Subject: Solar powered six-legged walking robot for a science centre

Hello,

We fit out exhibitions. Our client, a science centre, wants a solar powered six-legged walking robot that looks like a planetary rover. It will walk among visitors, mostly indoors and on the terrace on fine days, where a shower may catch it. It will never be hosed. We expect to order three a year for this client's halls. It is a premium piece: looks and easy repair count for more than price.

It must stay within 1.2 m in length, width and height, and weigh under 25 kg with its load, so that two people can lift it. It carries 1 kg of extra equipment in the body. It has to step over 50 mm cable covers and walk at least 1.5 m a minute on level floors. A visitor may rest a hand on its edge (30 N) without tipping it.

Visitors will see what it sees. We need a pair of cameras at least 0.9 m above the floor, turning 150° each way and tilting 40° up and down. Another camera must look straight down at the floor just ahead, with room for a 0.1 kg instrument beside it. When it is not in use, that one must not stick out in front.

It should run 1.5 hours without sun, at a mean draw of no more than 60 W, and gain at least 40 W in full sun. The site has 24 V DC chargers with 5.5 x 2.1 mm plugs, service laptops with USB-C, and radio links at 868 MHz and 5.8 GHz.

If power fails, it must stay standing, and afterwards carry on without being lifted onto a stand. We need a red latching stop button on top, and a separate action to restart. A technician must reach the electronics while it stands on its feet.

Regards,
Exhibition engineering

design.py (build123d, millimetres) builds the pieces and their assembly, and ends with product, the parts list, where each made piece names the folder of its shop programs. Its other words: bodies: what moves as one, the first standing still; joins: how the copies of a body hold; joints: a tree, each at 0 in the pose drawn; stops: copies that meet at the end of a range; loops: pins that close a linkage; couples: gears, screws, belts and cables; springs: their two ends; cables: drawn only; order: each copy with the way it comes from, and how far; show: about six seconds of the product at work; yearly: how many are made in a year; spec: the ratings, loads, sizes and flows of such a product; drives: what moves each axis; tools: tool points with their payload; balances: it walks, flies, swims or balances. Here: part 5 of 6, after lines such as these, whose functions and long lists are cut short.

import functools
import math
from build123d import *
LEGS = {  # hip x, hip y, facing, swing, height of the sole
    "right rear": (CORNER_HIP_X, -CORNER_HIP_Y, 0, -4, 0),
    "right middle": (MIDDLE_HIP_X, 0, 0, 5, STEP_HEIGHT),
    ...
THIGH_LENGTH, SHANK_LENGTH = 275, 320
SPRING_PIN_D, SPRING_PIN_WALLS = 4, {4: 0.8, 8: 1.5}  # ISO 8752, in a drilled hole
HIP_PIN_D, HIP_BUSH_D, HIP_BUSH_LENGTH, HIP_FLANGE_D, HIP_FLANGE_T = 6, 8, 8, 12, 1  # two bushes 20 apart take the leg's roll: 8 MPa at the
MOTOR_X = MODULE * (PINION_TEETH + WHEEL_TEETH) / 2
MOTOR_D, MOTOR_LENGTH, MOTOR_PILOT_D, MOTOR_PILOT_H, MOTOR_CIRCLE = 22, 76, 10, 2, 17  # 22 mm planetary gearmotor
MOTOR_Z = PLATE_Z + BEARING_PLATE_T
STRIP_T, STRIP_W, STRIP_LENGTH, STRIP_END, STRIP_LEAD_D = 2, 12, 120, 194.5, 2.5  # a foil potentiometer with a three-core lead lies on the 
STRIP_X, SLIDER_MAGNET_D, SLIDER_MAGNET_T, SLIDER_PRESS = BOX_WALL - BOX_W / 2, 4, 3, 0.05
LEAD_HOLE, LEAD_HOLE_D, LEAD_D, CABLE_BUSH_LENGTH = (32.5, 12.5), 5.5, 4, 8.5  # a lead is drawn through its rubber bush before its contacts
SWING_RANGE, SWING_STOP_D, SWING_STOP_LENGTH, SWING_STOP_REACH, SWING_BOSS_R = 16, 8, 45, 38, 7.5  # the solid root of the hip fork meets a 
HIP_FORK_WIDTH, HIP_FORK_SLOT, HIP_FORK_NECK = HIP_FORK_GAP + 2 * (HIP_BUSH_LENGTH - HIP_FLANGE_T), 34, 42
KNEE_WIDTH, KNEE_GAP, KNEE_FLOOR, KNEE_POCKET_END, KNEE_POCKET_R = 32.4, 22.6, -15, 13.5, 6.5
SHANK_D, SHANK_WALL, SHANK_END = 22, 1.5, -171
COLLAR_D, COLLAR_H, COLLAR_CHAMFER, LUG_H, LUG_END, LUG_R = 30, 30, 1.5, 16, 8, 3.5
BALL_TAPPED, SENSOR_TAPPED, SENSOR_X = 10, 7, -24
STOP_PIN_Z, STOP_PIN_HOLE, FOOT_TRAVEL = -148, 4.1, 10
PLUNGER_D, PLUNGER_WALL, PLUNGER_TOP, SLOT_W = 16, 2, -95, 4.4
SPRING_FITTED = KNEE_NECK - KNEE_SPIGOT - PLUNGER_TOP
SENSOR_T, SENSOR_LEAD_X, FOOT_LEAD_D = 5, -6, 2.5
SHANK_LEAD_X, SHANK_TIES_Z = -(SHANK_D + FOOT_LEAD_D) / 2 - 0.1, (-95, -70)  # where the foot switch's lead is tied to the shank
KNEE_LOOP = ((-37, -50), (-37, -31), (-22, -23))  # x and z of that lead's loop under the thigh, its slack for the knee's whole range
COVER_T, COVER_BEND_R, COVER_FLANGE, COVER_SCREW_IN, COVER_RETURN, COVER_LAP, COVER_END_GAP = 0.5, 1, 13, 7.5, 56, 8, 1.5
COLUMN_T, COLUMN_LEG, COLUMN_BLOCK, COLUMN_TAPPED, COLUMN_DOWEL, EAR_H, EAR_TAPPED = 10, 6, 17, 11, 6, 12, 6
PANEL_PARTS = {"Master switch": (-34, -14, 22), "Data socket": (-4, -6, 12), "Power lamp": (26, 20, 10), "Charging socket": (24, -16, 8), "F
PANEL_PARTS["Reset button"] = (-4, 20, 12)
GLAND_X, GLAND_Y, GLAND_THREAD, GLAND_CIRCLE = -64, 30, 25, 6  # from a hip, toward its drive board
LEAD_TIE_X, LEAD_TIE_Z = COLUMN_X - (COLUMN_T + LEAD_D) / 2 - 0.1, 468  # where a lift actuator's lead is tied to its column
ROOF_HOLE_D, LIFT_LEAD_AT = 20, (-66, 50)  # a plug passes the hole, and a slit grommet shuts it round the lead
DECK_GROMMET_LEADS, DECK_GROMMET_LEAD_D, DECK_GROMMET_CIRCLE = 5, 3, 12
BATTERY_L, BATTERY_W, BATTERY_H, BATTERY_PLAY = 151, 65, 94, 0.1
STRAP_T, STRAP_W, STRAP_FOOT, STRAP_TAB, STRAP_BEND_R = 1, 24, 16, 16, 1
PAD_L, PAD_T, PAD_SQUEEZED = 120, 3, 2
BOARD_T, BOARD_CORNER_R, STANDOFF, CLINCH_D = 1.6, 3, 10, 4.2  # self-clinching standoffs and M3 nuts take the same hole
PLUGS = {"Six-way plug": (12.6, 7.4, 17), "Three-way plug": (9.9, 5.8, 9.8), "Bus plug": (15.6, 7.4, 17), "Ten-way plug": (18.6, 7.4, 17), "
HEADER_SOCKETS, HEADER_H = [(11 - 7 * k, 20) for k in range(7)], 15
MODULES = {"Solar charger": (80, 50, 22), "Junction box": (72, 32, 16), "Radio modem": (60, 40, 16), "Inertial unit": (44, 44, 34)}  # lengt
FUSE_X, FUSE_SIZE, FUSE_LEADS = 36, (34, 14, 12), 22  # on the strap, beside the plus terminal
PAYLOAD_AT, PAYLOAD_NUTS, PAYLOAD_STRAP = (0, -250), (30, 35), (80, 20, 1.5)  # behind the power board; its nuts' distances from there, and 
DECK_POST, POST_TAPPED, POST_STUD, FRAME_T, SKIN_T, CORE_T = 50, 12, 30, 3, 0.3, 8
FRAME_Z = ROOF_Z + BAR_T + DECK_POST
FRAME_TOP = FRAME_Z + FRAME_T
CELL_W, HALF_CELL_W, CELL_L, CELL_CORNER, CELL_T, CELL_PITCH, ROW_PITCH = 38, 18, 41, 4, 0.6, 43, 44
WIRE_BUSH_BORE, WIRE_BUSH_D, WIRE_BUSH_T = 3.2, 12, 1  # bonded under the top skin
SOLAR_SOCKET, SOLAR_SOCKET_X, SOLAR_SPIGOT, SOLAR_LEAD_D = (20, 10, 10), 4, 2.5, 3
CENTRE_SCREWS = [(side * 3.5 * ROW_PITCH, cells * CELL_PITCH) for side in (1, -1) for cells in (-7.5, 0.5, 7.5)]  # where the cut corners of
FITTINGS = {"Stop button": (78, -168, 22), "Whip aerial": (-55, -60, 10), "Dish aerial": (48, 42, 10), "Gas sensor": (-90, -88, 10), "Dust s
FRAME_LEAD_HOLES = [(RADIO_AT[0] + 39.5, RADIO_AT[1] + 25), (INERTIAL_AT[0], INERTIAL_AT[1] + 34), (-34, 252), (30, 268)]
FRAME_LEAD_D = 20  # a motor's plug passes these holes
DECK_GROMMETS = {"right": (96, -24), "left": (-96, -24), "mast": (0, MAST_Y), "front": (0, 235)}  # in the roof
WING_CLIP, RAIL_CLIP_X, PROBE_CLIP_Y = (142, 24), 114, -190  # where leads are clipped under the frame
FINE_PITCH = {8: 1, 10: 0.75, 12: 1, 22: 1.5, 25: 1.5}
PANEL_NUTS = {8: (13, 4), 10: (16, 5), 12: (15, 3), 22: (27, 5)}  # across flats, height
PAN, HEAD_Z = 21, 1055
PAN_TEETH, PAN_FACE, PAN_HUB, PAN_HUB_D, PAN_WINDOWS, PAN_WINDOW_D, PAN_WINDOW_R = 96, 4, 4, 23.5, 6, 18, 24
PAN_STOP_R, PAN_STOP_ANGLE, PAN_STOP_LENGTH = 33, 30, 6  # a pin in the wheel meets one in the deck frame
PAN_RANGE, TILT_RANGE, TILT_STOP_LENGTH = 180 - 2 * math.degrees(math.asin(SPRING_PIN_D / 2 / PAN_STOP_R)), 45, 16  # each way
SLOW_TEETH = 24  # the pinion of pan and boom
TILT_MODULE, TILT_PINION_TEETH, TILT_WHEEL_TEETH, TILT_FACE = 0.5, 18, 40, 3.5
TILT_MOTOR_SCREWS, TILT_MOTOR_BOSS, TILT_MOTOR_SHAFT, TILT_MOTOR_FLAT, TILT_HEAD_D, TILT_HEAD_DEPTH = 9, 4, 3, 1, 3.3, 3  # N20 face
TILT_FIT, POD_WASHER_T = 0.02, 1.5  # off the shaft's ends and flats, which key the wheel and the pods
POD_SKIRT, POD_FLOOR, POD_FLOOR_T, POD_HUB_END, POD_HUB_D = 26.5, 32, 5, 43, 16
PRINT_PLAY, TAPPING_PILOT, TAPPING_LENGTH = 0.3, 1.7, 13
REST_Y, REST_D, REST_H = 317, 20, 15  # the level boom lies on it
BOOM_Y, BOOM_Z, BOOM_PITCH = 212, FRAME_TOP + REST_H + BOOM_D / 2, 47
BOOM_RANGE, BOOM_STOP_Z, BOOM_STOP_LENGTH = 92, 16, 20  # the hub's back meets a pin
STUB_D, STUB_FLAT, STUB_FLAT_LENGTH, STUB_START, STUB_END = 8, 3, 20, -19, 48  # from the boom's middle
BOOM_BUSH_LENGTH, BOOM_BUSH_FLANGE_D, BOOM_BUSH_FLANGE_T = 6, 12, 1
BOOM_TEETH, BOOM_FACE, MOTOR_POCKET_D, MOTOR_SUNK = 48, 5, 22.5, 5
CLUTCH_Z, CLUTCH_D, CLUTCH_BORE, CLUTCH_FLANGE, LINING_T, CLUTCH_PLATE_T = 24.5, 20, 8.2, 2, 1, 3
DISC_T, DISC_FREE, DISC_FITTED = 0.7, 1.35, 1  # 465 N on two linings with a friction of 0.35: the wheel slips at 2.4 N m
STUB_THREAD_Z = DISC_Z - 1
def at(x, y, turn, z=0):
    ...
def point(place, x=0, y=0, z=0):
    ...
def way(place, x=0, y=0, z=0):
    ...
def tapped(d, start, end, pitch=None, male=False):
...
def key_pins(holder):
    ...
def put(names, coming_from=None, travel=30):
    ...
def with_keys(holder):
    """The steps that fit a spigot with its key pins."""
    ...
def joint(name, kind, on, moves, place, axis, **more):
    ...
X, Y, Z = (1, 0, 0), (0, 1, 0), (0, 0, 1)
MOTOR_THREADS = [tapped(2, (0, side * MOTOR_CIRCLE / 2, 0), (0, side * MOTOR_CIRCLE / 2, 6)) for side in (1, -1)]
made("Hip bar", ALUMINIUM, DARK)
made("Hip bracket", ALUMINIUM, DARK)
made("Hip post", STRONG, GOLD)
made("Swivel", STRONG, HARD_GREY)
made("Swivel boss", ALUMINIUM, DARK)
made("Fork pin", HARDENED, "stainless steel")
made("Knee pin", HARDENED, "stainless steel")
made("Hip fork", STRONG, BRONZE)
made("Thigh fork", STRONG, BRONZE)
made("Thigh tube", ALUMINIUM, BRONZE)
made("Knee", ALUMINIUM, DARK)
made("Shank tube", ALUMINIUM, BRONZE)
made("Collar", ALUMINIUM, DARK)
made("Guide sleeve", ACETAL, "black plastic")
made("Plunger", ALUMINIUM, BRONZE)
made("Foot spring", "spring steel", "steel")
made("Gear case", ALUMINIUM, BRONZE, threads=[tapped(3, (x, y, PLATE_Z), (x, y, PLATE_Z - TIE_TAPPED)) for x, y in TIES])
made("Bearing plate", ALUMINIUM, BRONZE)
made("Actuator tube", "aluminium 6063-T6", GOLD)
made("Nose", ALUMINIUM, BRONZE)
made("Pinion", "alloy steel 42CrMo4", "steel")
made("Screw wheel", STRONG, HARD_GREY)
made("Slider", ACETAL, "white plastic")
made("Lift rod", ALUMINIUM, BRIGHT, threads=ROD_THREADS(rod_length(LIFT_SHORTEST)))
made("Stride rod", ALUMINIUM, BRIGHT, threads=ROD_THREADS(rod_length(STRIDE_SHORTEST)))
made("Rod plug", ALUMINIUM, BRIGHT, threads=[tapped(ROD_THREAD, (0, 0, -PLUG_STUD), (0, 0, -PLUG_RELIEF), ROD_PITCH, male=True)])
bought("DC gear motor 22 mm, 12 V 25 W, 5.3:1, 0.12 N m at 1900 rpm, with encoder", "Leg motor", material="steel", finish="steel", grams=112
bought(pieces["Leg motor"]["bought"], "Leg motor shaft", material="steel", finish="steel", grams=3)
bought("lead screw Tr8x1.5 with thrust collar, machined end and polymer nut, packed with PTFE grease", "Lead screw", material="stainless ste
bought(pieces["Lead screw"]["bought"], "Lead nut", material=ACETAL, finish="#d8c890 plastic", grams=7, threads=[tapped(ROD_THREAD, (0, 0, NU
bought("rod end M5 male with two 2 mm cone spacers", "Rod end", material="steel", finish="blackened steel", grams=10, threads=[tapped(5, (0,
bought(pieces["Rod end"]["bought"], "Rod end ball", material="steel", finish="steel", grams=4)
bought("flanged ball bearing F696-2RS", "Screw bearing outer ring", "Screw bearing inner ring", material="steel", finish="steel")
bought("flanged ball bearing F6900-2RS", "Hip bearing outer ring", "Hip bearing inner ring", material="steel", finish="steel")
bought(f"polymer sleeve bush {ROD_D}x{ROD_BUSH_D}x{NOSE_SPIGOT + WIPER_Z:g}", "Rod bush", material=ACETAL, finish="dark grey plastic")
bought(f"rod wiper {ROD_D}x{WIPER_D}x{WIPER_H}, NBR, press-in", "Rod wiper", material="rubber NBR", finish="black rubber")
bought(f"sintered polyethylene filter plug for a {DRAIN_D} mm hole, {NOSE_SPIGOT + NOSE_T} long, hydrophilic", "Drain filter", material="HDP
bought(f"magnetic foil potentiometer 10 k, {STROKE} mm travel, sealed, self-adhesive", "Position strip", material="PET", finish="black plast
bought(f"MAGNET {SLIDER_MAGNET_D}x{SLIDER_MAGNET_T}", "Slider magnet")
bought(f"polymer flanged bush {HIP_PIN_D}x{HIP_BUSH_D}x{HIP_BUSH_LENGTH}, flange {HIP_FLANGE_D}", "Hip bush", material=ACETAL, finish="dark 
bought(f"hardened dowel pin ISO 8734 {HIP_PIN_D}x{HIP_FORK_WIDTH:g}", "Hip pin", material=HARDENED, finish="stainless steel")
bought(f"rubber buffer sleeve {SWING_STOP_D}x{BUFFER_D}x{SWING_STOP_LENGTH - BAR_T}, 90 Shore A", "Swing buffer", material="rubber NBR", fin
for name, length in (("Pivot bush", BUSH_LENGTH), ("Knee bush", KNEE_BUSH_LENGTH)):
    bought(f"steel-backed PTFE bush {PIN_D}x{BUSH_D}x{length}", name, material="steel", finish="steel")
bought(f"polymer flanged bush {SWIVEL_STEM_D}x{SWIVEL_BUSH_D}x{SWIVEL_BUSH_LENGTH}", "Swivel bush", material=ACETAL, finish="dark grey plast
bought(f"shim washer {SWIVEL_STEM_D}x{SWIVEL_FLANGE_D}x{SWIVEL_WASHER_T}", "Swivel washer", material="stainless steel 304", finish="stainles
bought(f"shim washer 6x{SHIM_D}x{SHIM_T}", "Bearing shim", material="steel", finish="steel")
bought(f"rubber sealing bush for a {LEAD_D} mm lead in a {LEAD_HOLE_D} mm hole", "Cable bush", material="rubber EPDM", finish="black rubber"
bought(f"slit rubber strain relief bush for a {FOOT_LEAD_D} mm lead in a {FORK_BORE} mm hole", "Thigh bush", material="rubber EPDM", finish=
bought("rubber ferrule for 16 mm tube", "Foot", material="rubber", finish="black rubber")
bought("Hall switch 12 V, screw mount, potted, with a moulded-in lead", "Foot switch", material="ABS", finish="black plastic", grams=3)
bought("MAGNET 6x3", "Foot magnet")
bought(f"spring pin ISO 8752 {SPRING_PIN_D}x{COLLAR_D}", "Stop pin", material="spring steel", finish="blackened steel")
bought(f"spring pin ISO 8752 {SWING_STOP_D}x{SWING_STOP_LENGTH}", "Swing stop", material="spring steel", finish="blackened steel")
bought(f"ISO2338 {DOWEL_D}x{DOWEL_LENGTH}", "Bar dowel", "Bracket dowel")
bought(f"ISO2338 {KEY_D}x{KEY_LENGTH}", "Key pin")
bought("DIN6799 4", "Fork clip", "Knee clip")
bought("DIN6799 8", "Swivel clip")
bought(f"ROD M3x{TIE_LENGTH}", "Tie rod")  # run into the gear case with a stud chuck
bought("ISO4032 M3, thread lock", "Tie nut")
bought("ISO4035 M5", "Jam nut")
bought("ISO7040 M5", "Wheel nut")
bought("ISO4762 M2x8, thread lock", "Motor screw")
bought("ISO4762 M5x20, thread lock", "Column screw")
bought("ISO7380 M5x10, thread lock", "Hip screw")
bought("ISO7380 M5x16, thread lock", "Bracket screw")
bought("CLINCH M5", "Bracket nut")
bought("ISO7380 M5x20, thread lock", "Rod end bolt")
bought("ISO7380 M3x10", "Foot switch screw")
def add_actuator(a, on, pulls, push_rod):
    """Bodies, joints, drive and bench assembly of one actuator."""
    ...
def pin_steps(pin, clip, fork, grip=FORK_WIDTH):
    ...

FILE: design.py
def add_leg(leg):
    """Bodies, joints and bench assembly of one leg; gives the steps that hang it on the body."""
    n, name = leg.number, leg.name
    post, thigh, shank, foot = (f"{name} {link}" for link in ("post", "thigh", "shank", "foot"))
    forks, hip_bushes, thigh_bushes, knee_bushes, ties = numbered(n, "Hip fork", "Thigh fork"), *(copies(piece, n, 2) for piece in ("Hip bush", "Thigh bush", "Knee bush", "Shank tie"))
    outward, across = way(leg.shank, x=1), way(leg.shank, y=1)
    bodies[post] = [*numbered(n, "Hip post", "Hip pin"), *copies("Hip bearing inner ring", n, 2)]
    bodies[thigh] = [*forks, *key_pins(forks[0]), *key_pins(forks[1]), *numbered(n, "Thigh tube", "Knee pin", "Knee clip"), *hip_bushes, *thigh_bushes]
    bodies[shank] = [*knee_bushes, *ties, *key_pins(f"Knee-{n}"), *numbered(n, "Knee", "Shank tube", "Collar", "Guide sleeve", "Stop pin", "Foot switch", "Foot switch screw", "Foot spring"), *copies("Rod end bolt", n, 2)]
    bodies[foot] = numbered(n, "Plunger", "Foot magnet", "Foot")
    # The swing ends at its stops, far from the linkage's dead centre. The strokes bound thigh and knee, through the loops.
    swing_ends, swing_stops, buffers = [end * SWING_RANGE - LEGS[name][3] for end in (-1, 1)], copies("Swing stop", n, 2), copies("Swing buffer", n, 2)
    joint(f"{name} swing", "hinge", "body", post, leg.post, Z, range=swing_ends)
    stops.extend({"joint": f"{name} swing", "at": at, "between": [forks[0], buffer]} for at, buffer in zip(swing_ends, buffers))
    joint(thigh, "hinge", post, thigh, leg.thigh, Y)
    joint(f"{name} knee", "hinge", thigh, shank, leg.shank, Y)
    joint(foot, "slide", shank, foot, leg.shank * Pos(0, 0, SHANK_END), Z, range=[0, FOOT_TRAVEL])
    stops.extend({"joint": foot, "at": at, "between": numbered(n, "Plunger", "Stop pin")} for at in (0, FOOT_TRAVEL))
    springs.append({"copy": f"Foot spring-{n}", "from": [shank, list(point(leg.shank, z=PLUNGER_TOP + SPRING_FITTED))], "to": [foot, list(point(leg.shank, z=PLUNGER_TOP))]})
    joins.extend([*([fork, f"Thigh tube-{n}", "glue"] for fork in forks), *([bush, f"Knee-{n}", "press"] for bush in knee_bushes),
                  *([part, f"Hip post-{n}", "press"] for part in (f"Hip pin-{n}", f"Pivot bush-{leg.lift.number}")), *([bush, forks[0], "press"] for bush in hip_bushes),
                  *([*pair, "press"] for pair in (*zip(thigh_bushes, forks), *zip(buffers, swing_stops))), *([tie, f"Shank tube-{n}", "tie"] for tie in ties),
                  *([ring, holder, "press"] for ring, holder in zip(copies("Hip bearing outer ring", n, 2), numbered(n, "Hip bar", "Hip bracket"))),
                  [f"Hip bearing inner ring-{2 * n}", f"Hip post-{n}", "press"],
                  [*numbered(n, "Knee", "Shank tube"), "glue"], [*numbered(n, "Collar", "Shank tube"), "glue"], [*numbered(n, "Stop pin", "Collar"), "press"], [*numbered(n, "Guide sleeve", "Shank tube"), "press"],
                  *([pin, f"Hip bar-{n}", "press"] for pin in swing_stops + copies("Bar dowel", n, 2)), *([pin, f"Hip bracket-{n}", "press"] for pin in copies("Bracket dowel", n, 2)),
                  [*numbered(n, "Foot magnet", "Plunger"), "glue"], [*numbered(n, "Foot", "Plunger"), "press"]])
    order.append({"group": post, "steps": [put(f"Hip post-{n}"), put(f"Pivot bush-{leg.lift.number}", across)]})
    from_the_gap = [{"put": [bush], "path": [list(way(leg.thigh, y=-side) * (HIP_BUSH_LENGTH + 1)), list(way(leg.thigh, z=-1) * 20)]} for bush, side in zip(hip_bushes, (1, -1))]
    order.append({"group": forks[0].lower(), "steps": [*with_keys(forks[0]), put(thigh_bushes[0], way(leg.thigh, z=-1), 55), *from_the_gap]})
    order.append({"group": forks[1].lower(), "steps": [*with_keys(forks[1]), put(thigh_bushes[1], way(leg.thigh, z=1), 55)]})
    order.append({"group": thigh, "steps": [put(f"Thigh tube-{n}"), *[put(f"@{fork.lower()}", way(leg.thigh, z=end)) for fork, end in zip(forks, (-1, 1))]]})
    order.append({"group": foot, "steps": [put(f"Plunger-{n}"), put(f"Foot magnet-{n}", -outward)]})
    order.append({"group": shank, "steps": [
        *with_keys(f"Knee-{n}"), put(knee_bushes[0], -across), put(knee_bushes[1], across), put(f"Shank tube-{n}", DOWN), put(f"Collar-{n}", DOWN, 40), put(f"Foot spring-{n}", DOWN, 140),
        put(f"Guide sleeve-{n}", DOWN, 80), put(f"@{foot}", DOWN, 90), put(f"Stop pin-{n}", across, 40), put(f"Foot-{n}", DOWN), put(f"Foot switch-{n}", -outward), put(f"Foot switch screw-{n}", UP, 12),
        {"put": ties, "in_place": "tied"}]})
    order.append({"group": leg.lift.name, "steps": add_actuator(leg.lift, post, thigh, f"Lift rod-{n}")})
    hanging = [put(f"@{thigh}", way(leg.thigh, z=1)), put(f"Hip pin-{n}", across, HIP_FORK_WIDTH + 6),
               put(f"@{leg.lift.name}", outward, 60), *pin_steps(*numbered(leg.lift.number, "Fork pin", "Fork clip"), leg.lift.case),
               put(f"@{shank}", outward, 40), *pin_steps(*numbered(n, "Knee pin", "Knee clip"), leg.thigh, KNEE_WIDTH)]
    for a in leg.strides:
        k, swivel = strides.index(a) + 1, f"{a.name} swivel"
        bodies[swivel] = numbered(k, "Swivel", "Swivel washer", "Swivel clip")
        joint(swivel, "hinge", "body", swivel, a.swivel, Z)
        joins.extend([[f"Pivot bush-{a.number}", f"Swivel-{k}", "press"], [f"Swivel boss-{k}", f"Hip bar-{n}", "press"], *([bush, f"Swivel boss-{k}", "press"] for bush in copies("Swivel bush", k, 2))])
        order.append({"group": swivel, "steps": [put(f"Swivel-{k}"), put(f"Pivot bush-{a.number}", way(a.case, y=1))]})
        order.append({"group": a.name, "steps": [*add_actuator(a, swivel, shank, f"Stride rod-{k}"), put(f"@{swivel}", way(a.case, z=-1)), *pin_steps(*numbered(a.number, "Fork pin", "Fork clip"), a.case)]})
        hanging += [put(f"@{a.name}", DOWN, 40), put(f"Swivel washer-{k}", UP, 10), put(f"Swivel clip-{k}", way(a.swivel, x=1), 16), put(f"Rod end bolt-{k}", way(a.ball, z=1))]
    swivel_bushes = copies("Swivel bush", n, 4)
    order.append({"group": f"{name} hip bar", "steps": [put(f"Hip bar-{n}"), put(copies("Swivel boss", n, 2), DOWN), put(swivel_bushes[::2], DOWN),
                                                        put([*swivel_bushes[1::2], *swing_stops, *copies("Bar dowel", n, 2)], UP), put(buffers, UP, 40), put(numbered(2 * n - 1, "Hip bearing outer ring", "Hip bearing inner ring"), UP)]})
    order.append({"group": f"{name} hip bracket", "steps": [put(f"Hip bracket-{n}"), put(copies("Bracket dowel", n, 2), DOWN), put(numbered(2 * n, "Hip bearing outer ring", "Hip bearing inner ring"), DOWN), put(f"@{post}", DOWN)]})
    return hanging


leg_steps = [step for leg in legs for step in add_leg(leg)]

# ---- Pieces of body, deck, mast and boom
PRINTED, BLACK = "PA12", "black plastic"
SHEET_GOLD = "#e0a020 anodised aluminium"
made("Floor plate", SHEET, SHEET_GOLD)
made("Roof plate", SHEET, DARK)
made("Column", ALUMINIUM, BRIGHT, threads=[tapped(d, place.position, point(place, z=-depth)) for d, depth, place in COLUMN_THREADS])
for cover in ("Side cover", "Rear cover", "Front cover"):
    made(cover, SHEET, SHEET_GOLD)
made("Service panel", SHEET, BRONZE)
made("Battery strap", SHEET, BRIGHT)
made("Drive board", "FR4", "green")
made("Mast board", "FR4", "green")
made("Power board", "FR4", "green")
made("Deck frame", STRONG, BRONZE)
made("End rib", SHEET, DARK)
made("Waist rib", SHEET, DARK)
for skin in ("Centre top skin", "Centre bottom skin", "Wing skin"):
    made(skin, SHEET, "#dcdce6 paint")
made("Centre core", "foam", "black foam")
made("Wing core", "foam", "black foam")
made("Radio hood", PRINTED, "#a88434 paint")
made("Pan motor can", PRINTED, "#7a1c18 paint")
for white in ("Mast foot", "Mast spindle", "Mast tube", "Mast top tube", "Boom tube", "Boom hub"):
    made(white, ALUMINIUM, WHITE)
made("Mast coupler", ALUMINIUM, DARK)
made("Pan wheel", STRONG, BRIGHT)
made("Slow pinion", "brass C360", "brass")
for white in ("Head barrel", "Long pod", "Short pod", "Long pod lid", "Short pod lid"):
    made(white, PRINTED, "white plastic")
made("Barrel cap", ALUMINIUM, BRIGHT)
made("Tilt shaft", ALUMINIUM, BRIGHT)
made("Tilt wheel", STRONG, BRIGHT)
made("Tilt pinion", "brass C360", "brass")
made("Boom bracket", ALUMINIUM, GOLD)
made("Boom motor bracket", ALUMINIUM, GOLD)
made("Boom journal", "stainless steel 303", "stainless steel", threads=[tapped(STUB_D, (0, 0, STUB_THREAD_Z), (0, 0, STUB_END), male=True)])
made("Boom wheel", STRONG, BRIGHT)
made("Clutch plate", "stainless steel 304", "stainless steel")
made("Boom guard", PRINTED, "#a88434 paint")
made("Boom head", PRINTED, "#4a4448 plastic")
bought("ISO7380 M3x5", "Cover screw", "Hatch screw", "Panel screw", "Hanger screw", "Strap screw", "Module screw", "Hood screw", "Guard screw")
bought("ISO7380 M3x4, thread lock", "Rib screw", "Clip screw")
bought("ISO7380 M3x10", "Board screw")
bought("ISO7380 M3x8, thread lock", "Mast screw")
bought("ISO7380 M3x10, thread lock", "Boom screw")
bought("ISO7380 M3x12", "Deck screw", finish="stainless steel")
bought("ISO7380 M4x12, thread lock", "Pod screw")
bought("ISO7380 M5x10", "Frame screw")
bought("ISO4762 M2.5x6", "Computer screw")
bought("ISO4762 M2x6, thread lock", "Pan motor screw")
bought("ISO4762 M2x8, thread lock", "Boom motor screw")
bought("ISO4762 M1.6x5, thread lock", "Tilt motor screw")
bought("ISO4026 M3x10, thread lock", "Hub set screw")
bought(f"ISO4026 M5x{POST_STUD}, thread lock", "Post stud")
bought("ISO7040 M8", "Clutch nut")
bought("CLINCH M3", "Clinch nut")
bought(f"TAPPING 2.2x{TAPPING_LENGTH}", "Cap screw", "Lid screw")
for name, length in (("Pan stop", PAN_STOP_LENGTH), ("Tilt stop", TILT_STOP_LENGTH), ("Boom stop", BOOM_STOP_LENGTH)):
    bought(f"spring pin ISO 8752 {SPRING_PIN_D}x{length}", name, material="spring steel", finish="blackened steel")
bought(f"FOOT {REST_D}x{REST_H}", "Boom rest")
bought(f"STANDOFF M3x{STANDOFF}", "Board standoff")
bought(f"STANDOFF M2.5x{STANDOFF}", "Computer standoff")
bought("BEARING 6804", "Mast bearing outer ring", "Mast bearing inner ring")
bought("BEARING 6801", "Tilt bearing outer ring", "Tilt bearing inner ring")
bought("circlip DIN 471 20x1.2", "Spindle circlip", material="spring steel", finish="blackened steel", flexible=True)
bought(f"self-adhesive foam tape {STRAP_W - 4} x {PAD_T}", "Battery pad", material="foam", finish="black foam")
bought(f"polymer flanged bush {STUB_D}x{MOTOR_PILOT_D}x{BOOM_BUSH_LENGTH}, flange {BOOM_BUSH_FLANGE_D}", "Boom bush", material=ACETAL, finish="dark grey plastic")
bought(f"disc spring {CLUTCH_D}x{CLUTCH_BORE}x{DISC_T}, {DISC_FREE} high", "Clutch spring", material="spring steel", finish="blackened steel", flexible=True)
bought(f"friction washer {CLUTCH_BORE}x{CLUTCH_D}x{LINING_T}", "Clutch lining", material="phenolic laminate", finish="#5a4028 plastic")
bought(f"fender washer 4.3x{POD_HUB_D}x{POD_WASHER_T}", "Pod washer", material="stainless steel 304", finish="stainless steel")
bought("slit nylon cable bush 2.7x6.5x7", "Cap bush", material="PA6", finish=BLACK)
bought("aluminium spacer M3, 8 x 8", "Deck spacer", material=ALUMINIUM, finish=BRIGHT)
bought(f"nylon washer {WIRE_BUSH_BORE}x{WIRE_BUSH_D}x{WIRE_BUSH_T}", "Wire bush", material="PA6", finish="white plastic")  # keeps a wire off the edge of the top skin
bought("sealed two-pole socket and plug, keyed and latched, 3 A", "Solar socket", material="PA6", finish=BLACK)
bought(f"nylon P-clip for a {SOLAR_LEAD_D} mm lead", "Cable clip", material="PA6", finish=BLACK)
bought(f"aluminium hexagon spacer M5x{DECK_POST}, tapped at both ends", "Deck post", material=ALUMINIUM, finish=BRIGHT, threads=[tapped(5, (0, 0, z), (0, 0, z + POST_TAPPED)) for z in (0, DECK_POST - POST_TAPPED)])
bought(f"cable gland M{GLAND_THREAD} with a slit insert for three {LEAD_D} mm leads", "Floor gland", material="PA6", finish=BLACK, threads=[tapped(GLAND_THREAD, (0, 0, 0), (0, 0, -8), FINE_PITCH[GLAND_THREAD], male=True)])

bought(f"gland nut M{GLAND_THREAD}", "Gland nut", material="PA6", finish=BLACK, threads=[tapped(GLAND_THREAD, (0, 0, 0), (0, 0, 6), FINE_PITCH[GLAND_THREAD])])
bought("cable tie 2.5 x 100", "Cable tie", "Shank tie", material="PA6", finish=BLACK, flexible=True)
bought(f"hook-and-loop strap {PAYLOAD_STRAP[1]} x 500", "Payload strap", material="PA6", finish=BLACK, flexible=True)
bought(f"slit rubber grommet for a {FRAME_LEAD_D} mm hole", "Frame grommet", material="rubber", finish="black rubber")
bought(f"slit sealing grommet for a {LEAD_D} mm lead in a {ROOF_HOLE_D} mm hole", "Lead grommet", material="rubber EPDM", finish="black rubber")
bought(f"slit sealing grommet for {DECK_GROMMET_LEADS} leads of {DECK_GROMMET_LEAD_D} mm in a {ROOF_HOLE_D} mm hole", "Deck grommet", material="rubber EPDM", finish="black rubber")
bought("ISO4035 M8x1", "Panel nut M8")
bought("ISO4035 M10x0.75", "Panel nut M10")
for thread in (12, 22):
    bought(f"panel nut M{thread}x{FINE_PITCH[thread]}", f"Panel nut M{thread}", material="PA6", finish=BLACK, threads=[tapped(thread, (0, 0, 0), (0, 0, PANEL_NUTS[thread][1]), FINE_PITCH[thread])])
bought("JACK 5.5x2.1", "Charging socket")
for name, what, finish, grams in (("Master switch", "rotary master switch 24 V 30 A, 22 mm hole", BLACK, 40), ("Data socket", "USB-C panel socket", "#9a9484 plastic", 8), ("Power lamp", "panel lamp 12 V 20 mA, red", "#ff2018 plastic", 5),
                                  ("Fuse holder", "panel fuse holder with 20 A fuse", BLACK, 12), ("Reset button", "push button, momentary, NO, 12 mm hole", BLACK, 5),
                                  ("Stop button", "emergency stop button, latching, NC, 22 mm hole", "#e0401c plastic", 50),
                                  ("Whip aerial", "whip aerial 868 MHz", "#b8b0a8 paint", 45), ("Dish aerial", "dish aerial 5.8 GHz on a pedestal", WHITE, 40), ("Gas sensor", "gas sensor head 5 V", "#b89048 paint", 35),
                                  ("Dust sensor", "dust sensor head 5 V", "#8a6c34 paint", 30), ("Sun sensor", "sun sensor 5 V", WHITE, 25)):
    thread = {**PANEL_PARTS, **FITTINGS}[name][2]
    bought(what, name, material="ABS", finish=finish, grams=grams, threads=[tapped(thread, (0, 0, 0), (0, 0, -12), FINE_PITCH[thread], male=True)])
for name, what, finish, grams in (("Battery", "LiFePO4 battery 12.8 V 10 Ah, 20 A, with protection board and thermistor", "#2a3a58 plastic", 1150), ("Computer", "single-board computer 5 V 5 W with a header board of keyed sockets", "#1c6a34 plastic", 46),
                                  ("Solar charger", "MPPT solar charger, 50 V in, second input 24 V DC, 14.2 V 5 A out", "#2860a8 plastic", 80), ("Junction box", "solar junction box with six keyed sockets and four blocking diodes", BLACK, 35),
                                  ("Battery fuse", "in-line blade fuse holder with 30 A fuse, self-adhesive", BLACK, 10),
                                  ("Radio modem", "radio modem 868 MHz and 5.8 GHz, 5 V 2 W", BRIGHT, 40), ("Inertial unit", "inertial measuring unit 5 V", "#d8b020 paint", 55),
                                  ("Air probe", "air temperature probe with a latched plug", WHITE, 10), ("Camera", "USB bullet camera 5 V 1 W, M12 lens, JST SH socket", BLACK, 18), ("Boom lamp", "LED lamp 12 V 0.3 W", "chrome", 6)):
    bought(what, name, material="ABS", finish=finish, grams=grams)
for name, what, finish in (("Six-way plug", "Micro-Fit 6-way socket and plug, 6 A a pin", BLACK), ("Three-way plug", "JST XH 3-way socket and plug, 3 A", "white plastic"), ("Bus plug", "Micro-Fit 8-way socket and plug, 6 A a pin", BLACK),
                           ("Ten-way plug", "Micro-Fit 10-way socket and plug, 6 A a pin", BLACK), ("Battery plug", "XT60 socket and plug, 30 A", "yellow plastic")):
    bought(what, name, material="PA6", finish=finish)
for (width, count), name in STRING_NAMES.items():
    bought(f"string of {count} silicon solar cells {width} x {CELL_L}, laminated in ETFE, with a Schottky bypass diode a cell and its plus end marked, {count / 2 if width == CELL_W else 0.5:g} V", name,
           material="glass", finish="#4c5090 paint", grams=round(count * width / 23, 1))
bought("DC gear motor 22 mm, 12 V 5 W, 231:1, 1 N m at 30 rpm and 0.6 A, with encoder", "Slow motor", material="steel", finish="steel", grams=105, threads=MOTOR_THREADS)
bought(pieces["Slow motor"]["bought"], "Slow motor shaft", material="steel", finish="steel", grams=3)
bought("DC gear motor 12 mm, 12 V 1 W, 1000:1, 0.25 N m at 25 rpm and 0.16 A, with encoder and JST SH socket", "Tilt motor", material="steel", finish="steel", grams=13, threads=[tapped(1.6, (0, side * TILT_MOTOR_SCREWS / 2, 0), (0, side * TILT_MOTOR_SCREWS / 2, -3)) for side in (1, -1)])
bought(pieces["Tilt motor"]["bought"], "Tilt motor shaft", material="steel", finish="steel")

# ---- Pan, tilt and boom
every = lambda piece, count, first=1, step=1: [f"{piece}-{k}" for k in range(first, first + count * step, step)]
(PAN_PINION, BOOM_PINION), PAN_BUSH, CAP_BUSHES, COUPLERS = every("Slow pinion", 2), f"Cable bush-{len(actuators) + 1}", every("Cap bush", 2), every("Mast coupler", 3)
RIGHT, LEFT, AHEAD = way(head, x=1), way(head, x=-1), way(head, y=1)
bodies["mast"] = [*numbered(1, "Mast spindle", "Pan wheel", "Spindle circlip", "Mast top tube", "Head barrel", "Tilt motor"), *every("Mast bearing inner ring", 2), *every("Mast tube", 2), *COUPLERS,
                  *[pin for holder in ("Mast spindle-1", *COUPLERS) for pin in key_pins(holder)],
                  *every("Barrel cap", 2), *CAP_BUSHES, *every("Cap screw", 4), *every("Tilt bearing outer ring", 2), *every("Tilt motor screw", 2), "Pan stop-2", "Tilt stop-1"]
bodies["head"] = [*numbered(1, "Tilt shaft", "Tilt wheel", "Long pod", "Short pod", "Long pod lid", "Short pod lid"), *every("Tilt bearing inner ring", 2), *every("Pod washer", 2), *every("Pod screw", 2), *every("Lid screw", 4), *every("Camera", 2)]
bodies["pan motor"], bodies["tilt motor"], bodies["boom motor"] = ["Slow motor shaft-1", PAN_PINION], ["Tilt motor shaft-1", "Tilt pinion-1"], ["Slow motor shaft-2", BOOM_PINION]
CLUTCH = ["Clutch lining-1", "Boom wheel-1", "Clutch lining-2", "Clutch plate-1", "Clutch spring-1", "Clutch nut-1"]
bodies["boom"] = [*numbered(1, "Boom hub", "Boom journal", "Boom tube", "Boom head", "Boom lamp"), *key_pins("Boom hub-1"), *every("Hub set screw", 2), *CLUTCH, "Camera-3"]
joint("pan", "hinge", "body", "mast", mast_foot, Z, range=[-PAN_RANGE - PAN, PAN_RANGE - PAN])
joint("pan motor", "hinge", "body", "pan motor", pan_motor, Z)
joint("tilt", "hinge", "mast", "head", head, X, range=[-TILT_RANGE, TILT_RANGE])
joint("tilt motor", "hinge", "mast", "tilt motor", tilt_motor, Z)
joint("boom", "hinge", "body", "boom", boom, Y, range=[-BOOM_PITCH, BOOM_RANGE - BOOM_PITCH])
joint("boom motor", "hinge", "body", "boom motor", boom_motor, (0, 0, -1))
stops += [*({"joint": "pan", "at": end * PAN_RANGE - PAN, "between": every("Pan stop", 2)} for end in (-1, 1)), *({"joint": "tilt", "at": end * TILT_RANGE, "between": numbered(1, "Short pod", "Tilt stop")} for end in (-1, 1)),
          {"joint": "boom", "at": -BOOM_PITCH, "between": numbered(1, "Boom tube", "Boom rest")}, {"joint": "boom", "at": BOOM_RANGE - BOOM_PITCH, "between": numbered(1, "Boom hub", "Boom stop")}]
couples += [{"follows": "pan motor", "drive": "pan", "ratio": -PAN_TEETH / SLOW_TEETH, "between": [PAN_PINION, "Pan wheel-1"]},
            {"follows": "boom motor", "drive": "boom", "ratio": -BOOM_TEETH / SLOW_TEETH, "between": [BOOM_PINION, "Boom wheel-1"]},
            {"follows": "tilt motor", "drive": "tilt", "ratio": -TILT_WHEEL_TEETH / TILT_PINION_TEETH, "between": ["Tilt pinion-1", "Tilt wheel-1"]}]
# The mast board's current limits set these three peaks: 0.24 A for pan, 0.13 A for tilt and 0.67 A for the boom.
drives += [{"joint": "pan", "by": numbered(1, "Slow motor", "Slow motor shaft"), "rated": 0.8, "peak": 1.2, "speed": 45},
           {"joint": "tilt", "by": numbered(1, "Tilt motor", "Tilt motor shaft"), "rated": 0.2, "peak": 0.4, "speed": 45},
           {"joint": "boom", "by": numbered(2, "Slow motor", "Slow motor shaft"), "rated": 1.8, "peak": 2, "speed": 40}]
MAST_CHAIN = ["Mast spindle-1", "Mast tube-1", "Mast coupler-1", "Mast tube-2", "Mast coupler-2", "Mast top tube-1", "Mast coupler-3", "Head barrel-1"]
joins += [[a, b, "glue"] for a, b in (*zip(MAST_CHAIN, MAST_CHAIN[1:]), ("Camera-1", "Long pod-1"), ("Camera-2", "Short pod-1"), ("Camera-3", "Boom head-1"), ("Boom lamp-1", "Boom head-1"),
                                      ("Boom hub-1", "Boom tube-1"), ("Boom head-1", "Boom tube-1"), ("Air probe-1", "Wing skin-5"), ("Battery pad-1", "Battery strap-1"), ("Battery fuse-1", "Battery strap-1"),
                                      ("Boom rest-1", "Deck frame-1"), (PAN_PINION, "Slow motor shaft-1"), (BOOM_PINION, "Slow motor shaft-2"), ("Tilt pinion-1", "Tilt motor shaft-1"))]
joins += [[a, b, "press"] for a, b in (("Pan stop-1", "Deck frame-1"), ("Pan stop-2", "Pan wheel-1"), ("Tilt stop-1", "Barrel cap-2"), ("Mast bearing inner ring-2", "Mast spindle-1"),
                                       ("Boom bush-1", "Boom bracket-1"), ("Boom bush-2", "Boom motor bracket-1"), ("Boom stop-1", "Boom motor bracket-1"), *((nut, "Roof plate-1") for nut in every("Bracket nut", 6)),
                                       *((ring, "Mast foot-1") for ring in every("Mast bearing outer ring", 2)), *zip(every("Tilt bearing outer ring", 2) + CAP_BUSHES, 2 * every("Barrel cap", 2)), (PAN_BUSH, "Deck frame-1"),
                                       *((standoff, "Floor plate-1") for standoff in every("Board standoff", len(BOARD_STANDOFFS)) + every("Computer standoff", 4)))]
CLINCHED = [plate for plate, places in CLINCH_NUTS.items() for _ in places]
joins += [[f"Clinch nut-{k + 1}", plate, "press"] for k, plate in enumerate(CLINCHED)] + [[*numbered(leg.number, "Cable tie", "Column"), "tie"] for leg in legs] + [["Payload strap-1", "Floor plate-1", "tie"]]
joins += [[f"{kind}-{k + 1}", board, "solder"] for kind in PLUGS for k, (board, _) in enumerate(plugs_of(kind))]
joins += [[f"{name}-{k + 1}", skin, "glue"] for name, places in STRINGS.items() for k, (skin, _) in enumerate(places)]

# ---- Order of assembly: the benches first, then the body
WIRE_BUSHES, SOLAR_SOCKETS = every("Wire bush", sum(len(chain.holes) for chain in CHAINS)), every("Solar socket", len(CHAINS))
PANELS = {"centre panel": ("Centre bottom skin-1", "Centre core-1", "Centre top skin-1", every("Deck spacer", len(CENTRE_SCREWS)), WIRE_BUSHES[:len(CENTRE_LEAD_HOLES)], SOLAR_SOCKETS[:2]),
          **{f"wing {k + 1}": (f"Wing skin-{2 * k + 1}", f"Wing core-{k + 1}", f"Wing skin-{2 * k + 2}",
                               every("Deck spacer", 3, len(CENTRE_SCREWS) + 3 * k + 1), every("Wire bush", 2, len(CENTRE_LEAD_HOLES) + 2 * k + 1), [SOLAR_SOCKETS[2 + k]]) for k in range(len(WINGS))}}
# A panel's wires are laid into its core before the top skin goes on. The strings are laid out dry, and each chain's volts are read at its socket before they are bonded.
for name, (bottom, core, top, spacers, bushes, sockets) in PANELS.items():
    joins += [[core, bottom, "glue"], [core, top, "glue"], *([spacer, core, "glue"] for spacer in spacers), *([bush, top, "glue"] for bush in bushes), *([socket, bottom, "glue"] for socket in sockets)]
    cells = [f"{kind}-{k + 1}" for kind, places in STRINGS.items() for k, (skin, _) in enumerate(places) if skin == top]
    order.append({"group": f"top of {name}", "steps": [put(top), put(bushes, DOWN)]})
    order.append({"group": name, "steps": [put(bottom), put(sockets, DOWN), put(core, UP), put(spacers, UP), put(f"@top of {name}", UP), put(cells, UP), *[put("Air probe-1", DOWN)] * (bottom == "Wing skin-5")]})
for name, _, _ in BOARDS:
    order.append({"group": name.lower(), "steps": [put(name), put([f"{kind}-{k + 1}" for kind in PLUGS for k, (board, _) in enumerate(plugs_of(kind)) if board == name], UP)]})
nuts_of = lambda units: [f"Panel nut M{thread}-{k + 1}" for thread, nuts in NUTS.items() for k, (name, _) in enumerate(nuts) if name in units]
bearing = lambda kind, k: numbered(k, f"{kind} bearing outer ring", f"{kind} bearing inner ring")
clinched = lambda plate: [f"Clinch nut-{k + 1}" for k, name in enumerate(CLINCHED) if name == plate]
BOOM_WAY, FORE, AFT, PORT = way(boom, z=1), [0, 1, 0], [0, -1, 0], [-1, 0, 0]
SIDE_COUNT, FLANGE_COUNT = len(SIDE_SCREWS), len(SIDE_SCREWS + END_SCREWS)
order += [
    {"group": "service panel", "steps": [put("Service panel-1"), put(clinched("Service panel-1")[:4], FORE), put(clinched("Service panel-1")[4:], DOWN, 10), put(numbered(1, *PANEL_PARTS), AFT, 45), put(nuts_of(PANEL_PARTS), FORE, 45)]},
    {"group": "strap", "steps": [put("Battery strap-1"), put(clinched("Battery strap-1"), UP), put("Battery pad-1", DOWN, 110), put("Battery fuse-1", UP)]},
    {"group": "right cap", "steps": [put("Barrel cap-1"), put(bearing("Tilt", 1), LEFT), put(CAP_BUSHES[0], LEFT), put(numbered(1, "Tilt motor", "Tilt motor shaft"), LEFT), put(every("Tilt motor screw", 2), RIGHT), put("Tilt pinion-1", RIGHT)]},
    {"group": "left cap", "steps": [put("Barrel cap-2"), put(bearing("Tilt", 2), RIGHT), put(CAP_BUSHES[1], RIGHT), put("Tilt stop-1", LEFT)]},
    {"group": "pan wheel", "steps": [put("Pan wheel-1"), put("Pan stop-2", UP)]},
    *({"group": coupler.lower(), "steps": with_keys(coupler)} for coupler in COUPLERS),
    {"group": "mast", "steps": [
        *with_keys(MAST_CHAIN[0]), *[put(f"@{name.lower()}" if name in COUPLERS else name, UP) for name in MAST_CHAIN[1:]],
        put("@left cap", LEFT), put("Tilt shaft-1", RIGHT, 80), put("@right cap", RIGHT, 50), put(every("Cap screw", 2), RIGHT), put(every("Cap screw", 2, 3), LEFT),
        put("Tilt wheel-1", RIGHT), put("Long pod-1", RIGHT), put("Pod washer-1", RIGHT, 80), put("Pod screw-1", RIGHT, 80), put("Short pod-1", LEFT), put("Pod washer-2", LEFT, 80), put("Pod screw-2", LEFT, 80),
        put(every("Camera", 2), AHEAD, 45), put("Long pod lid-1", RIGHT), put(every("Lid screw", 2), RIGHT), put("Short pod lid-1", LEFT), put(every("Lid screw", 2, 3), LEFT)]},
    {"group": "mast foot", "steps": [put("Mast foot-1"), put(bearing("Mast", 1), DOWN), put(bearing("Mast", 2), UP)]},
    {"group": "boom arm", "steps": [*with_keys("Boom hub-1"), put("Boom tube-1", BOOM_WAY), put("Boom head-1", BOOM_WAY), put(["Camera-3", "Boom lamp-1"], way(boom, x=-1), 45)]},
    {"group": "boom bearer", "steps": [put("Boom bracket-1"), put("Boom bush-1", X)]},
    {"group": "boom drive", "steps": [put("Boom motor bracket-1"), put("Boom bush-2", PORT), put(numbered(2, "Slow motor", "Slow motor shaft"), PORT), put(every("Boom motor screw", 2), X), put(BOOM_PINION, X)]},
    {"group": "deck frame", "steps": [
        put("Deck frame-1"), put([*every("End rib", 2), "Waist rib-1"], DOWN), put(every("Rib screw", len(RIB_SCREWS)), DOWN), put(every("Cable clip", len(CLIPS)), DOWN), put(every("Clip screw", len(CLIPS)), DOWN),
        put([*every("Frame grommet", len(FRAME_LEAD_HOLES)), PAN_BUSH, "Pan stop-1", "Boom rest-1"], UP), put("@mast foot", UP), put(every("Mast screw", 4), UP), put(numbered(1, "Slow motor", "Slow motor shaft"), UP), put(every("Pan motor screw", 2), DOWN),
        put(["Radio modem-1", "Inertial unit-1"], UP), put(every("Module screw", 4, 5), UP), put(["Radio hood-1", "Pan motor can-1"], UP, 90), put(every("Hood screw", 4), UP),
        put(numbered(1, *FITTINGS), UP, 45), put(nuts_of(FITTINGS), DOWN, 45),
        put("@mast", UP, 130), put("@pan wheel", DOWN), put("Spindle circlip-1", DOWN), put(PAN_PINION, DOWN),
        put("@boom bearer", UP), put(every("Boom screw", 2), UP), put("@boom drive", UP, 50), put(every("Boom screw", 2, 3), UP),
        put("@boom arm", BOOM_WAY, 50), put("Boom journal-1", X, 70), put(every("Hub set screw", 2), way(boom, x=1)), *[put(name, X) for name in ("Boom stop-1", *CLUTCH)], put("Boom guard-1", UP, 60), put(every("Guard screw", 2), UP)]},
    {"group": "roof", "steps": [put("Roof plate-1"), put(clinched("Roof plate-1") + every("Bracket nut", 6), DOWN), put(every("Lead grommet", len(LEAD_GROMMETS)) + every("Deck grommet", len(DECK_GROMMETS)), UP)]},
    put("Floor plate-1"), put(clinched("Floor plate-1")[:FLANGE_COUNT], UP),
    put(clinched("Floor plate-1")[FLANGE_COUNT:] + every("Board standoff", len(BOARD_STANDOFFS)) + every("Computer standoff", 4), DOWN), put(every("Floor gland", 6), UP), put(every("Gland nut", 6), DOWN),
    *[put(f"@{leg.name} hip bar", DOWN, 45) for leg in legs], put(every("Hip screw", 6), UP), put(every("Column", 6), UP), put(every("Column screw", len(COLUMN_SCREWS)), DOWN),
    *[put(f"@{name.lower()}", UP) for name, _, _ in BOARDS], put(every("Board screw", len(BOARD_STANDOFFS)), UP), put(numbered(1, "Computer", "Solar charger", "Junction box", "Battery"), UP), put("@strap", UP, 110),
    put(every("Computer screw", 4) + every("Module screw", 4), UP), put(every("Strap screw", 2), DOWN),
    put("@roof", UP), *[{"put": [f"Side cover-{k + 1}"], "path": [list(COVER_FLANGE * way(cover, y=-1)), [0, 0, 240]]} for k, cover in enumerate(SIDE_COVERS)],
    put(every("Cover screw", SIDE_COUNT), DOWN), put(every("Cover screw", SIDE_COUNT, FLANGE_COUNT + 1), UP), put("@service panel", AFT, 70), put(every("Hanger screw", 2), UP),
    *[put(f"@{leg.name} hip bracket", UP, 240) for leg in legs], put(every("Bracket screw", 6) + every("Post stud", 6), UP), put(every("Deck post", 6), UP),  # each post is steered into its bearing by itself
    *leg_steps, {"put": [*every("Cable tie", 6), "Payload strap-1"], "in_place": "tied"},
    put("@deck frame", UP, 60), put(every("Frame screw", 6), UP), {"put": ["@centre panel"], "path": [[0, 0, 300], [0, -700, 0]]}, *[put(f"@wing {k + 1}", UP) for k in range(len(WINGS))], put(every("Deck screw", len(DECK_SCREWS)), UP),
    # Each panel is plugged in from below. The leads of deck, mast and boom are plugged in through the open ends, and the hatches go on last.
    put("Rear cover-1", AFT, 70), put(every("Panel screw", 4), AFT), put("Front cover-1", FORE, 70), put(every("Cover screw", len(END_SCREWS), SIDE_COUNT + 1), DOWN), put(every("Hatch screw", 2), AFT), put(every("Hatch screw", 2, 3), FORE)]


# 12.8 V battery rail, 20 A: battery, 30 A fuse at its terminal, 20 A panel fuse, master switch, power board. The solar charger joins it between panel fuse and switch with 5 A at most, so the robot charges when it is off.
# 12.8 V motor rail, 17 A: from the power board's shunt and relay through seven fused bus cables (two 6 A pins a pole; 10 A fuses, 2 A for the mast) to the drive boards.
#   Each bridge reports its current and takes its limit from the controller, which shares out the 17 A: a tripod step takes about 5 A for three lifts and 7 A for twelve strides.
#   The shunt's monitor gives the computer current and battery volts; past 19 A it drops the relay, so the battery's protection never takes the logic with it.
# 12.8 V logic rail, 3 A: fused on the power board, ahead of the relay. It feeds foot switches and lamps, each through a 0.2 A resettable fuse, and on each drive board a 3.3 V regulator.
# 5 V rail, 3 A: from the power board's converter to the computer, and from there to cameras, radio and sensors.
# Solar rail, 24 to 27 V (39 V open and cold), 2 A: six chains of cells, each with its own socket and two-core lead, the junction box, the charger.
#   The box puts each side's two wings in series (27 V), and joins them and the centre panel's halves (26 and 24 V) through four blocking diodes. A shaded cell is passed by its own diode.
#   The charging socket feeds the charger's second input.
# Lift and stride motors, 2.7 A and 3.6 A at the peak, their encoders and position strips: one seven-core lead each to a 6 A bridge, a timer input and an analogue input of the leg's drive board.
# Pan, tilt and boom motors and encoders: six-core leads to the mast board, whose bridges are limited to the small motors' currents.
# The strips give each leg's strokes at any time, also after a power cut, so no leg is homed; the encoders count between their readings, and a drive stops if the two differ by 2 mm.
#   The controller keeps 2 mm from the ends of the strokes and 3 degrees from the swing's buffers. Each strip is calibrated on the bench, and its board keeps the values in a ferroelectric memory.
# Pan, tilt and boom find their zero against a stop at a low current limit.
# No axis has a brake or a fan: the leg screws lock themselves, pan and tilt carry next to no weight, and without power the boom can only sink onto its rest.
# Foot switches: three-core leads, tied twice to the shank and gripped at both ends of the thigh, to the drive boards' switch inputs. Boom lamp: two wires to the mast board's three-way plug, lit with the logic rail.
# Stop button: it drops a self-holding relay, which opens the motor relay and puts all 21 bridges to sleep; computer and controllers read it. Only the reset button arms it again, through a precharge resistor.
# Cameras and data socket: USB to the computer. Radio, inertial unit and the gas, dust, sun and air sensors: to the sockets on its header. Aerials: coaxial leads to the radio.
# The leads of cameras and tilt motor have a small plug at the far end, which is threaded first. Those of leg motors, pan motor and foot switches are threaded before their contacts go into the plug.
# Every lead enters the bay by a gland in the floor or a slit grommet in the roof; a lead that is thinner than its gland, grommet, bush or clip is sleeved to fit.
# A tie behind each cable bush takes the pull off the lead; these ties are not drawn
BLACK_LEAD, RED_LEAD, WHITE_LEAD, GREY_LEAD, RIBBON = "black rubber", "red plastic", "white plastic", "grey plastic", "#c8c8d0 plastic"  # the ribbons are insulated


def cable(d, finish, *corners, bend=4):
    """Straight runs between corners, which are rounded at so many diameters. A corner is a point on the body, or (link, point); where it names two links, it is the slack between them."""
    corners = [c if isinstance(c[0], str) else ("body", c) for c in (c if isinstance(c, tuple) else ("body", c) for c in corners)]
    points = [Vector(c[-1]) for c in corners]
    runs = [b - a for a, b in zip(points, points[1:])]
    through = [(corners[0][0], points[0], runs[0])]
    for k, (corner, into, out) in enumerate(zip(corners[1:], runs, runs[1:])):
        room = min(into.length * (0.49 if k else 0.95), out.length * (0.49 if k < len(runs) - 2 else 0.95))
        reach = room if len(corner) == 3 else min(room, bend * d * math.tan(math.radians(into.get_angle(out)) / 2) + 1)
        through += [(corner[0], points[k + 1] - into.normalized() * reach, into), (corner[-2], points[k + 1] + out.normalized() * reach, out)]
    through.append((corners[-1][0], points[-1], runs[-1]))
    cables.append({"d": d, "finish": finish, "through": [[link, list(place), list(run.normalized())] for link, place, run in through]})


def level(place, z):
    return Vector(place.X, place.Y, z)


def across_at(z, start, end):
    """From start up or down to a height, across, and up or down to the end."""
    return start, level(start, z), level(end, z), end


def socket(board, name, x=0):
    _, place, plugs = BOARDS[board]
    kind, u, v = plugs[name]
    return point(place, u + x, v, BOARD_T + PLUGS[kind][2])


def through_roof(grommet, hole, above, below, end):
    """At a height to one hole of a deck grommet, down through it, and across to the end."""
    place = point(at(*DECK_GROMMETS[grommet], 360 * hole / DECK_GROMMET_LEADS), DECK_GROMMET_CIRCLE / 2)
    return across_at(below, level(place, above), end)


def motor_lead(motor, z):
    return point(motor, LEAD_HOLE[0] - MOTOR_X, LEAD_HOLE[1], z)


MAST_BOARD, MAIN_BOARD, LUG_Z = 6, 7, MOTOR_LENGTH - 8
for leg, side in zip(legs, INWARD):
    board, hip, case = leg.number - 1, leg.hip, f"{leg.lift.name} case"
    plugs = sorted((socket(board, name) for name in ("J1", "J2", "J3")), key=lambda plug: (plug - hip.position).length)
    grommet = Vector(*LEAD_GROMMETS[board], 582)
    cable(LEAD_D, BLACK_LEAD, (case, motor_lead(leg.lift.motor, LUG_Z)), (case, "body", point(leg.lift.case, *LEAD_HOLE, -36)), grommet, level(grommet, 530),
          *[point(hip, LEAD_TIE_X, -side * COLUMN_LEG / 2, LEAD_TIE_Z + z) for z in (28, -28)], level(plugs[2], 400), plugs[2])
    for a, plug, height in zip(leg.strides, plugs, (378, 386)):
        case, y = f"{a.name} case", math.copysign(1, (a.case.position - hip.position).dot(way(hip, y=1)))
        gland = point(GLANDS[board] * Rot(0, 0, 120 * y), GLAND_CIRCLE / 2, 0, 304 + y * side * 3)
        cable(LEAD_D, BLACK_LEAD, (case, motor_lead(a.motor, LUG_Z)), (case, "body", point(a.case, *LEAD_HOLE, 4)), point(hip, 20, y * 22, gland.Z - 12), *across_at(height, gland, plug), bend=3.3)
    shank, thigh, gland = f"{leg.name} shank", f"{leg.name} thigh", point(GLANDS[board], GLAND_CIRCLE / 2, 0, 313)
    switch_x, low_tie, high_tie = SENSOR_X + SENSOR_LEAD_X, *SHANK_TIES_Z
    up_the_shank = ((switch_x, SHANK_END + LUG_H + 2 * SENSOR_T), (switch_x, -132), (SHANK_LEAD_X, low_tie - 12), (SHANK_LEAD_X, high_tie + 12), *KNEE_LOOP)
    cable(FOOT_LEAD_D, BLACK_LEAD, *[(shank, point(leg.shank, x, 0, z)) for x, z in up_the_shank], (shank, thigh, point(leg.thigh, z=THIGH_LENGTH - 22)), (thigh, point(leg.thigh, z=THIGH_LENGTH - 54)),
          (thigh, point(leg.thigh, z=46)), (thigh, "body", point(leg.thigh, z=21)), point(hip, 26, 0, gland.Z), *across_at(394, gland, socket(board, "J4")))

for a in actuators:  # from the strip's end, behind the nut and between motor and tie rod, to the motor's lug
    low, x = MOTOR_Z + 4, STRIP_X + STRIP_LEAD_D / 2
    corners = ((x, 0, STRIP_END - STRIP_LENGTH), (x, 0, low), (-5, 12, low), (12, 9.2, low), (26.5, 15, low), (28, 12, MOTOR_Z + LUG_Z - 12), (29.3, 10, MOTOR_Z + LUG_Z))
    cable(STRIP_LEAD_D, BLACK_LEAD, *[(f"{a.name} case", point(a.case, *corner)) for corner in corners])

for board, (name, height) in enumerate((("J1", 402), ("J2", 410), ("J3", 450), ("J4", 402), ("J5", 410), ("J6", 450), ("J7", 440))):
    cable(6, GREY_LEAD, *across_at(height, socket(MAIN_BOARD, name), socket(board, "J5")), bend=3.3)

plus, minus = (Vector(x, y, FLOOR_TOP + BATTERY_H + 7) for x, y in TERMINALS)
behind = lambda name, x, depth, up=0: point(on_panel[name], x, up, -depth)
from_panel = lambda name, x, depth, end, up=0: (behind(name, x, depth, up), behind(name, x, depth + 30, up), level(end, on_panel[name].position.Z + up), end)
usb = lambda k: point(computer, 31 + 8 * (k % 2), (-19, -1)[k // 2], BOARD_T + 15)
header = lambda k: point(computer, *HEADER_SOCKETS[k], BOARD_T + HEADER_H)
on_top = lambda name, x, y=0: point(MODULE_PLACES[name], x, y, MODULES[name][2])
under = lambda name, x=0, depth=12: point(on_frame[name], x, 0, -depth)
fuse_in, fuse_out = (point(battery_fuse, side * FUSE_LEADS / 2, 0, FUSE_SIZE[2]) for side in (1, -1))
cable(3, RED_LEAD, *across_at(454, plus, fuse_in))
cable(3, RED_LEAD, *from_panel("Fuse holder", 3, 40, fuse_out))
cable(3, RED_LEAD, behind("Fuse holder", -3, 40), behind("Fuse holder", -3, 60), behind("Master switch", 6, 60), behind("Master switch", 6, 34))
cable(3, RED_LEAD, *from_panel("Master switch", -6, 34, socket(MAIN_BOARD, "J8", 3.6)))
cable(3, BLACK_LEAD, *across_at(460, minus - (1.6, 0, 0), socket(MAIN_BOARD, "J8", -3.6)))
cable(3, RED_LEAD, *from_panel("Master switch", 6, 34, on_top("Solar charger", -30), 4))
cable(3, BLACK_LEAD, *across_at(452, on_top("Solar charger", -22), minus + (1.6, 0, 0)))
cable(3, BLACK_LEAD, *from_panel("Charging socket", 0, 13, on_top("Solar charger", 25)))
cable(3, BLACK_LEAD, *from_panel("Power lamp", 0, 18, socket(MAIN_BOARD, "J11", -3)))
cable(3, BLACK_LEAD, *from_panel("Reset button", 0, 20, socket(MAIN_BOARD, "J11", 3)))
cable(4, GREY_LEAD, *from_panel("Data socket", 0, 20, usb(0)))
cable(4, GREY_LEAD, *across_at(476, socket(MAIN_BOARD, "J9"), header(0)))
cable(4, RED_LEAD, *across_at(520, under("Stop button", 0, 38), socket(MAIN_BOARD, "J10")))

# The deck's fittings
radio_hole, inertial_hole, motor_hole, boom_hole = (Vector(x, y, FRAME_Z) for x, y in FRAME_LEAD_HOLES)
from_radio = lambda x, height: across_at(FRAME_TOP + 25, on_top("Radio modem", 4 * x, 8), level(radio_hole + (x, 0, 0), height))
for x, end, height in ((-3, under("Whip aerial"), 584), (3, under("Dish aerial"), 580)):
    cable(2.5, BLACK_LEAD, *from_radio(x, height), level(end, height), end, bend=3.2)
cable(2.5, BLACK_LEAD, *from_radio(0, 564), *through_roof("right", 3, 564, 500, header(5)), bend=3.2)
cable(2.5, BLACK_LEAD, point(inertial, 0, MODULES["Inertial unit"][1] / 2, 16), level(inertial_hole, FRAME_TOP + 16), level(inertial_hole, 568), *through_roof("right", 2, 568, 506, header(6)))
for k, (name, grommet, hole, above, below) in enumerate((("Gas sensor", "left", 4, 564, 512), ("Dust sensor", "mast", 2, 580, 518), ("Sun sensor", "front", 1, 566, 484))):
    cable(2.5, BLACK_LEAD, under(name), level(under(name), above), *through_roof(grommet, hole, above, below, header(k + 1)))
CLIP_Z = FRAME_Z - CLIP_R


def through_clip(clip):
    """Toward the middle of the deck."""
    x, y = in_plan(clip)
    return Vector(x + math.copysign(14, x), y, CLIP_Z), Vector(x - math.copysign(18, x), y, CLIP_Z)


cable(2, BLACK_LEAD, point(probe, -34, 0, -6), point(probe, -60, 0, -6), *through_clip(CLIPS[-1]), Vector(-RAIL_CLIP_X, PROBE_CLIP_Y + 50, 566), *through_roof("left", 3, 566, 494, header(4)))

# Mast, head and boom. The three leads in the mast hang free, and twist as it pans.
cable(3, BLACK_LEAD, motor_lead(pan_motor, LUG_Z), level(motor_lead(pan_motor, 0), 570), *through_roof("mast", 3, 570, 488, socket(MAST_BOARD, "J1")))
cable(3, BLACK_LEAD, motor_lead(boom_motor, LUG_Z), motor_lead(boom_motor, 52), level(motor_hole, BOOM_Z + 10), level(motor_hole, 572), *through_roof("front", 2, 572, 500, socket(MAST_BOARD, "J3")))
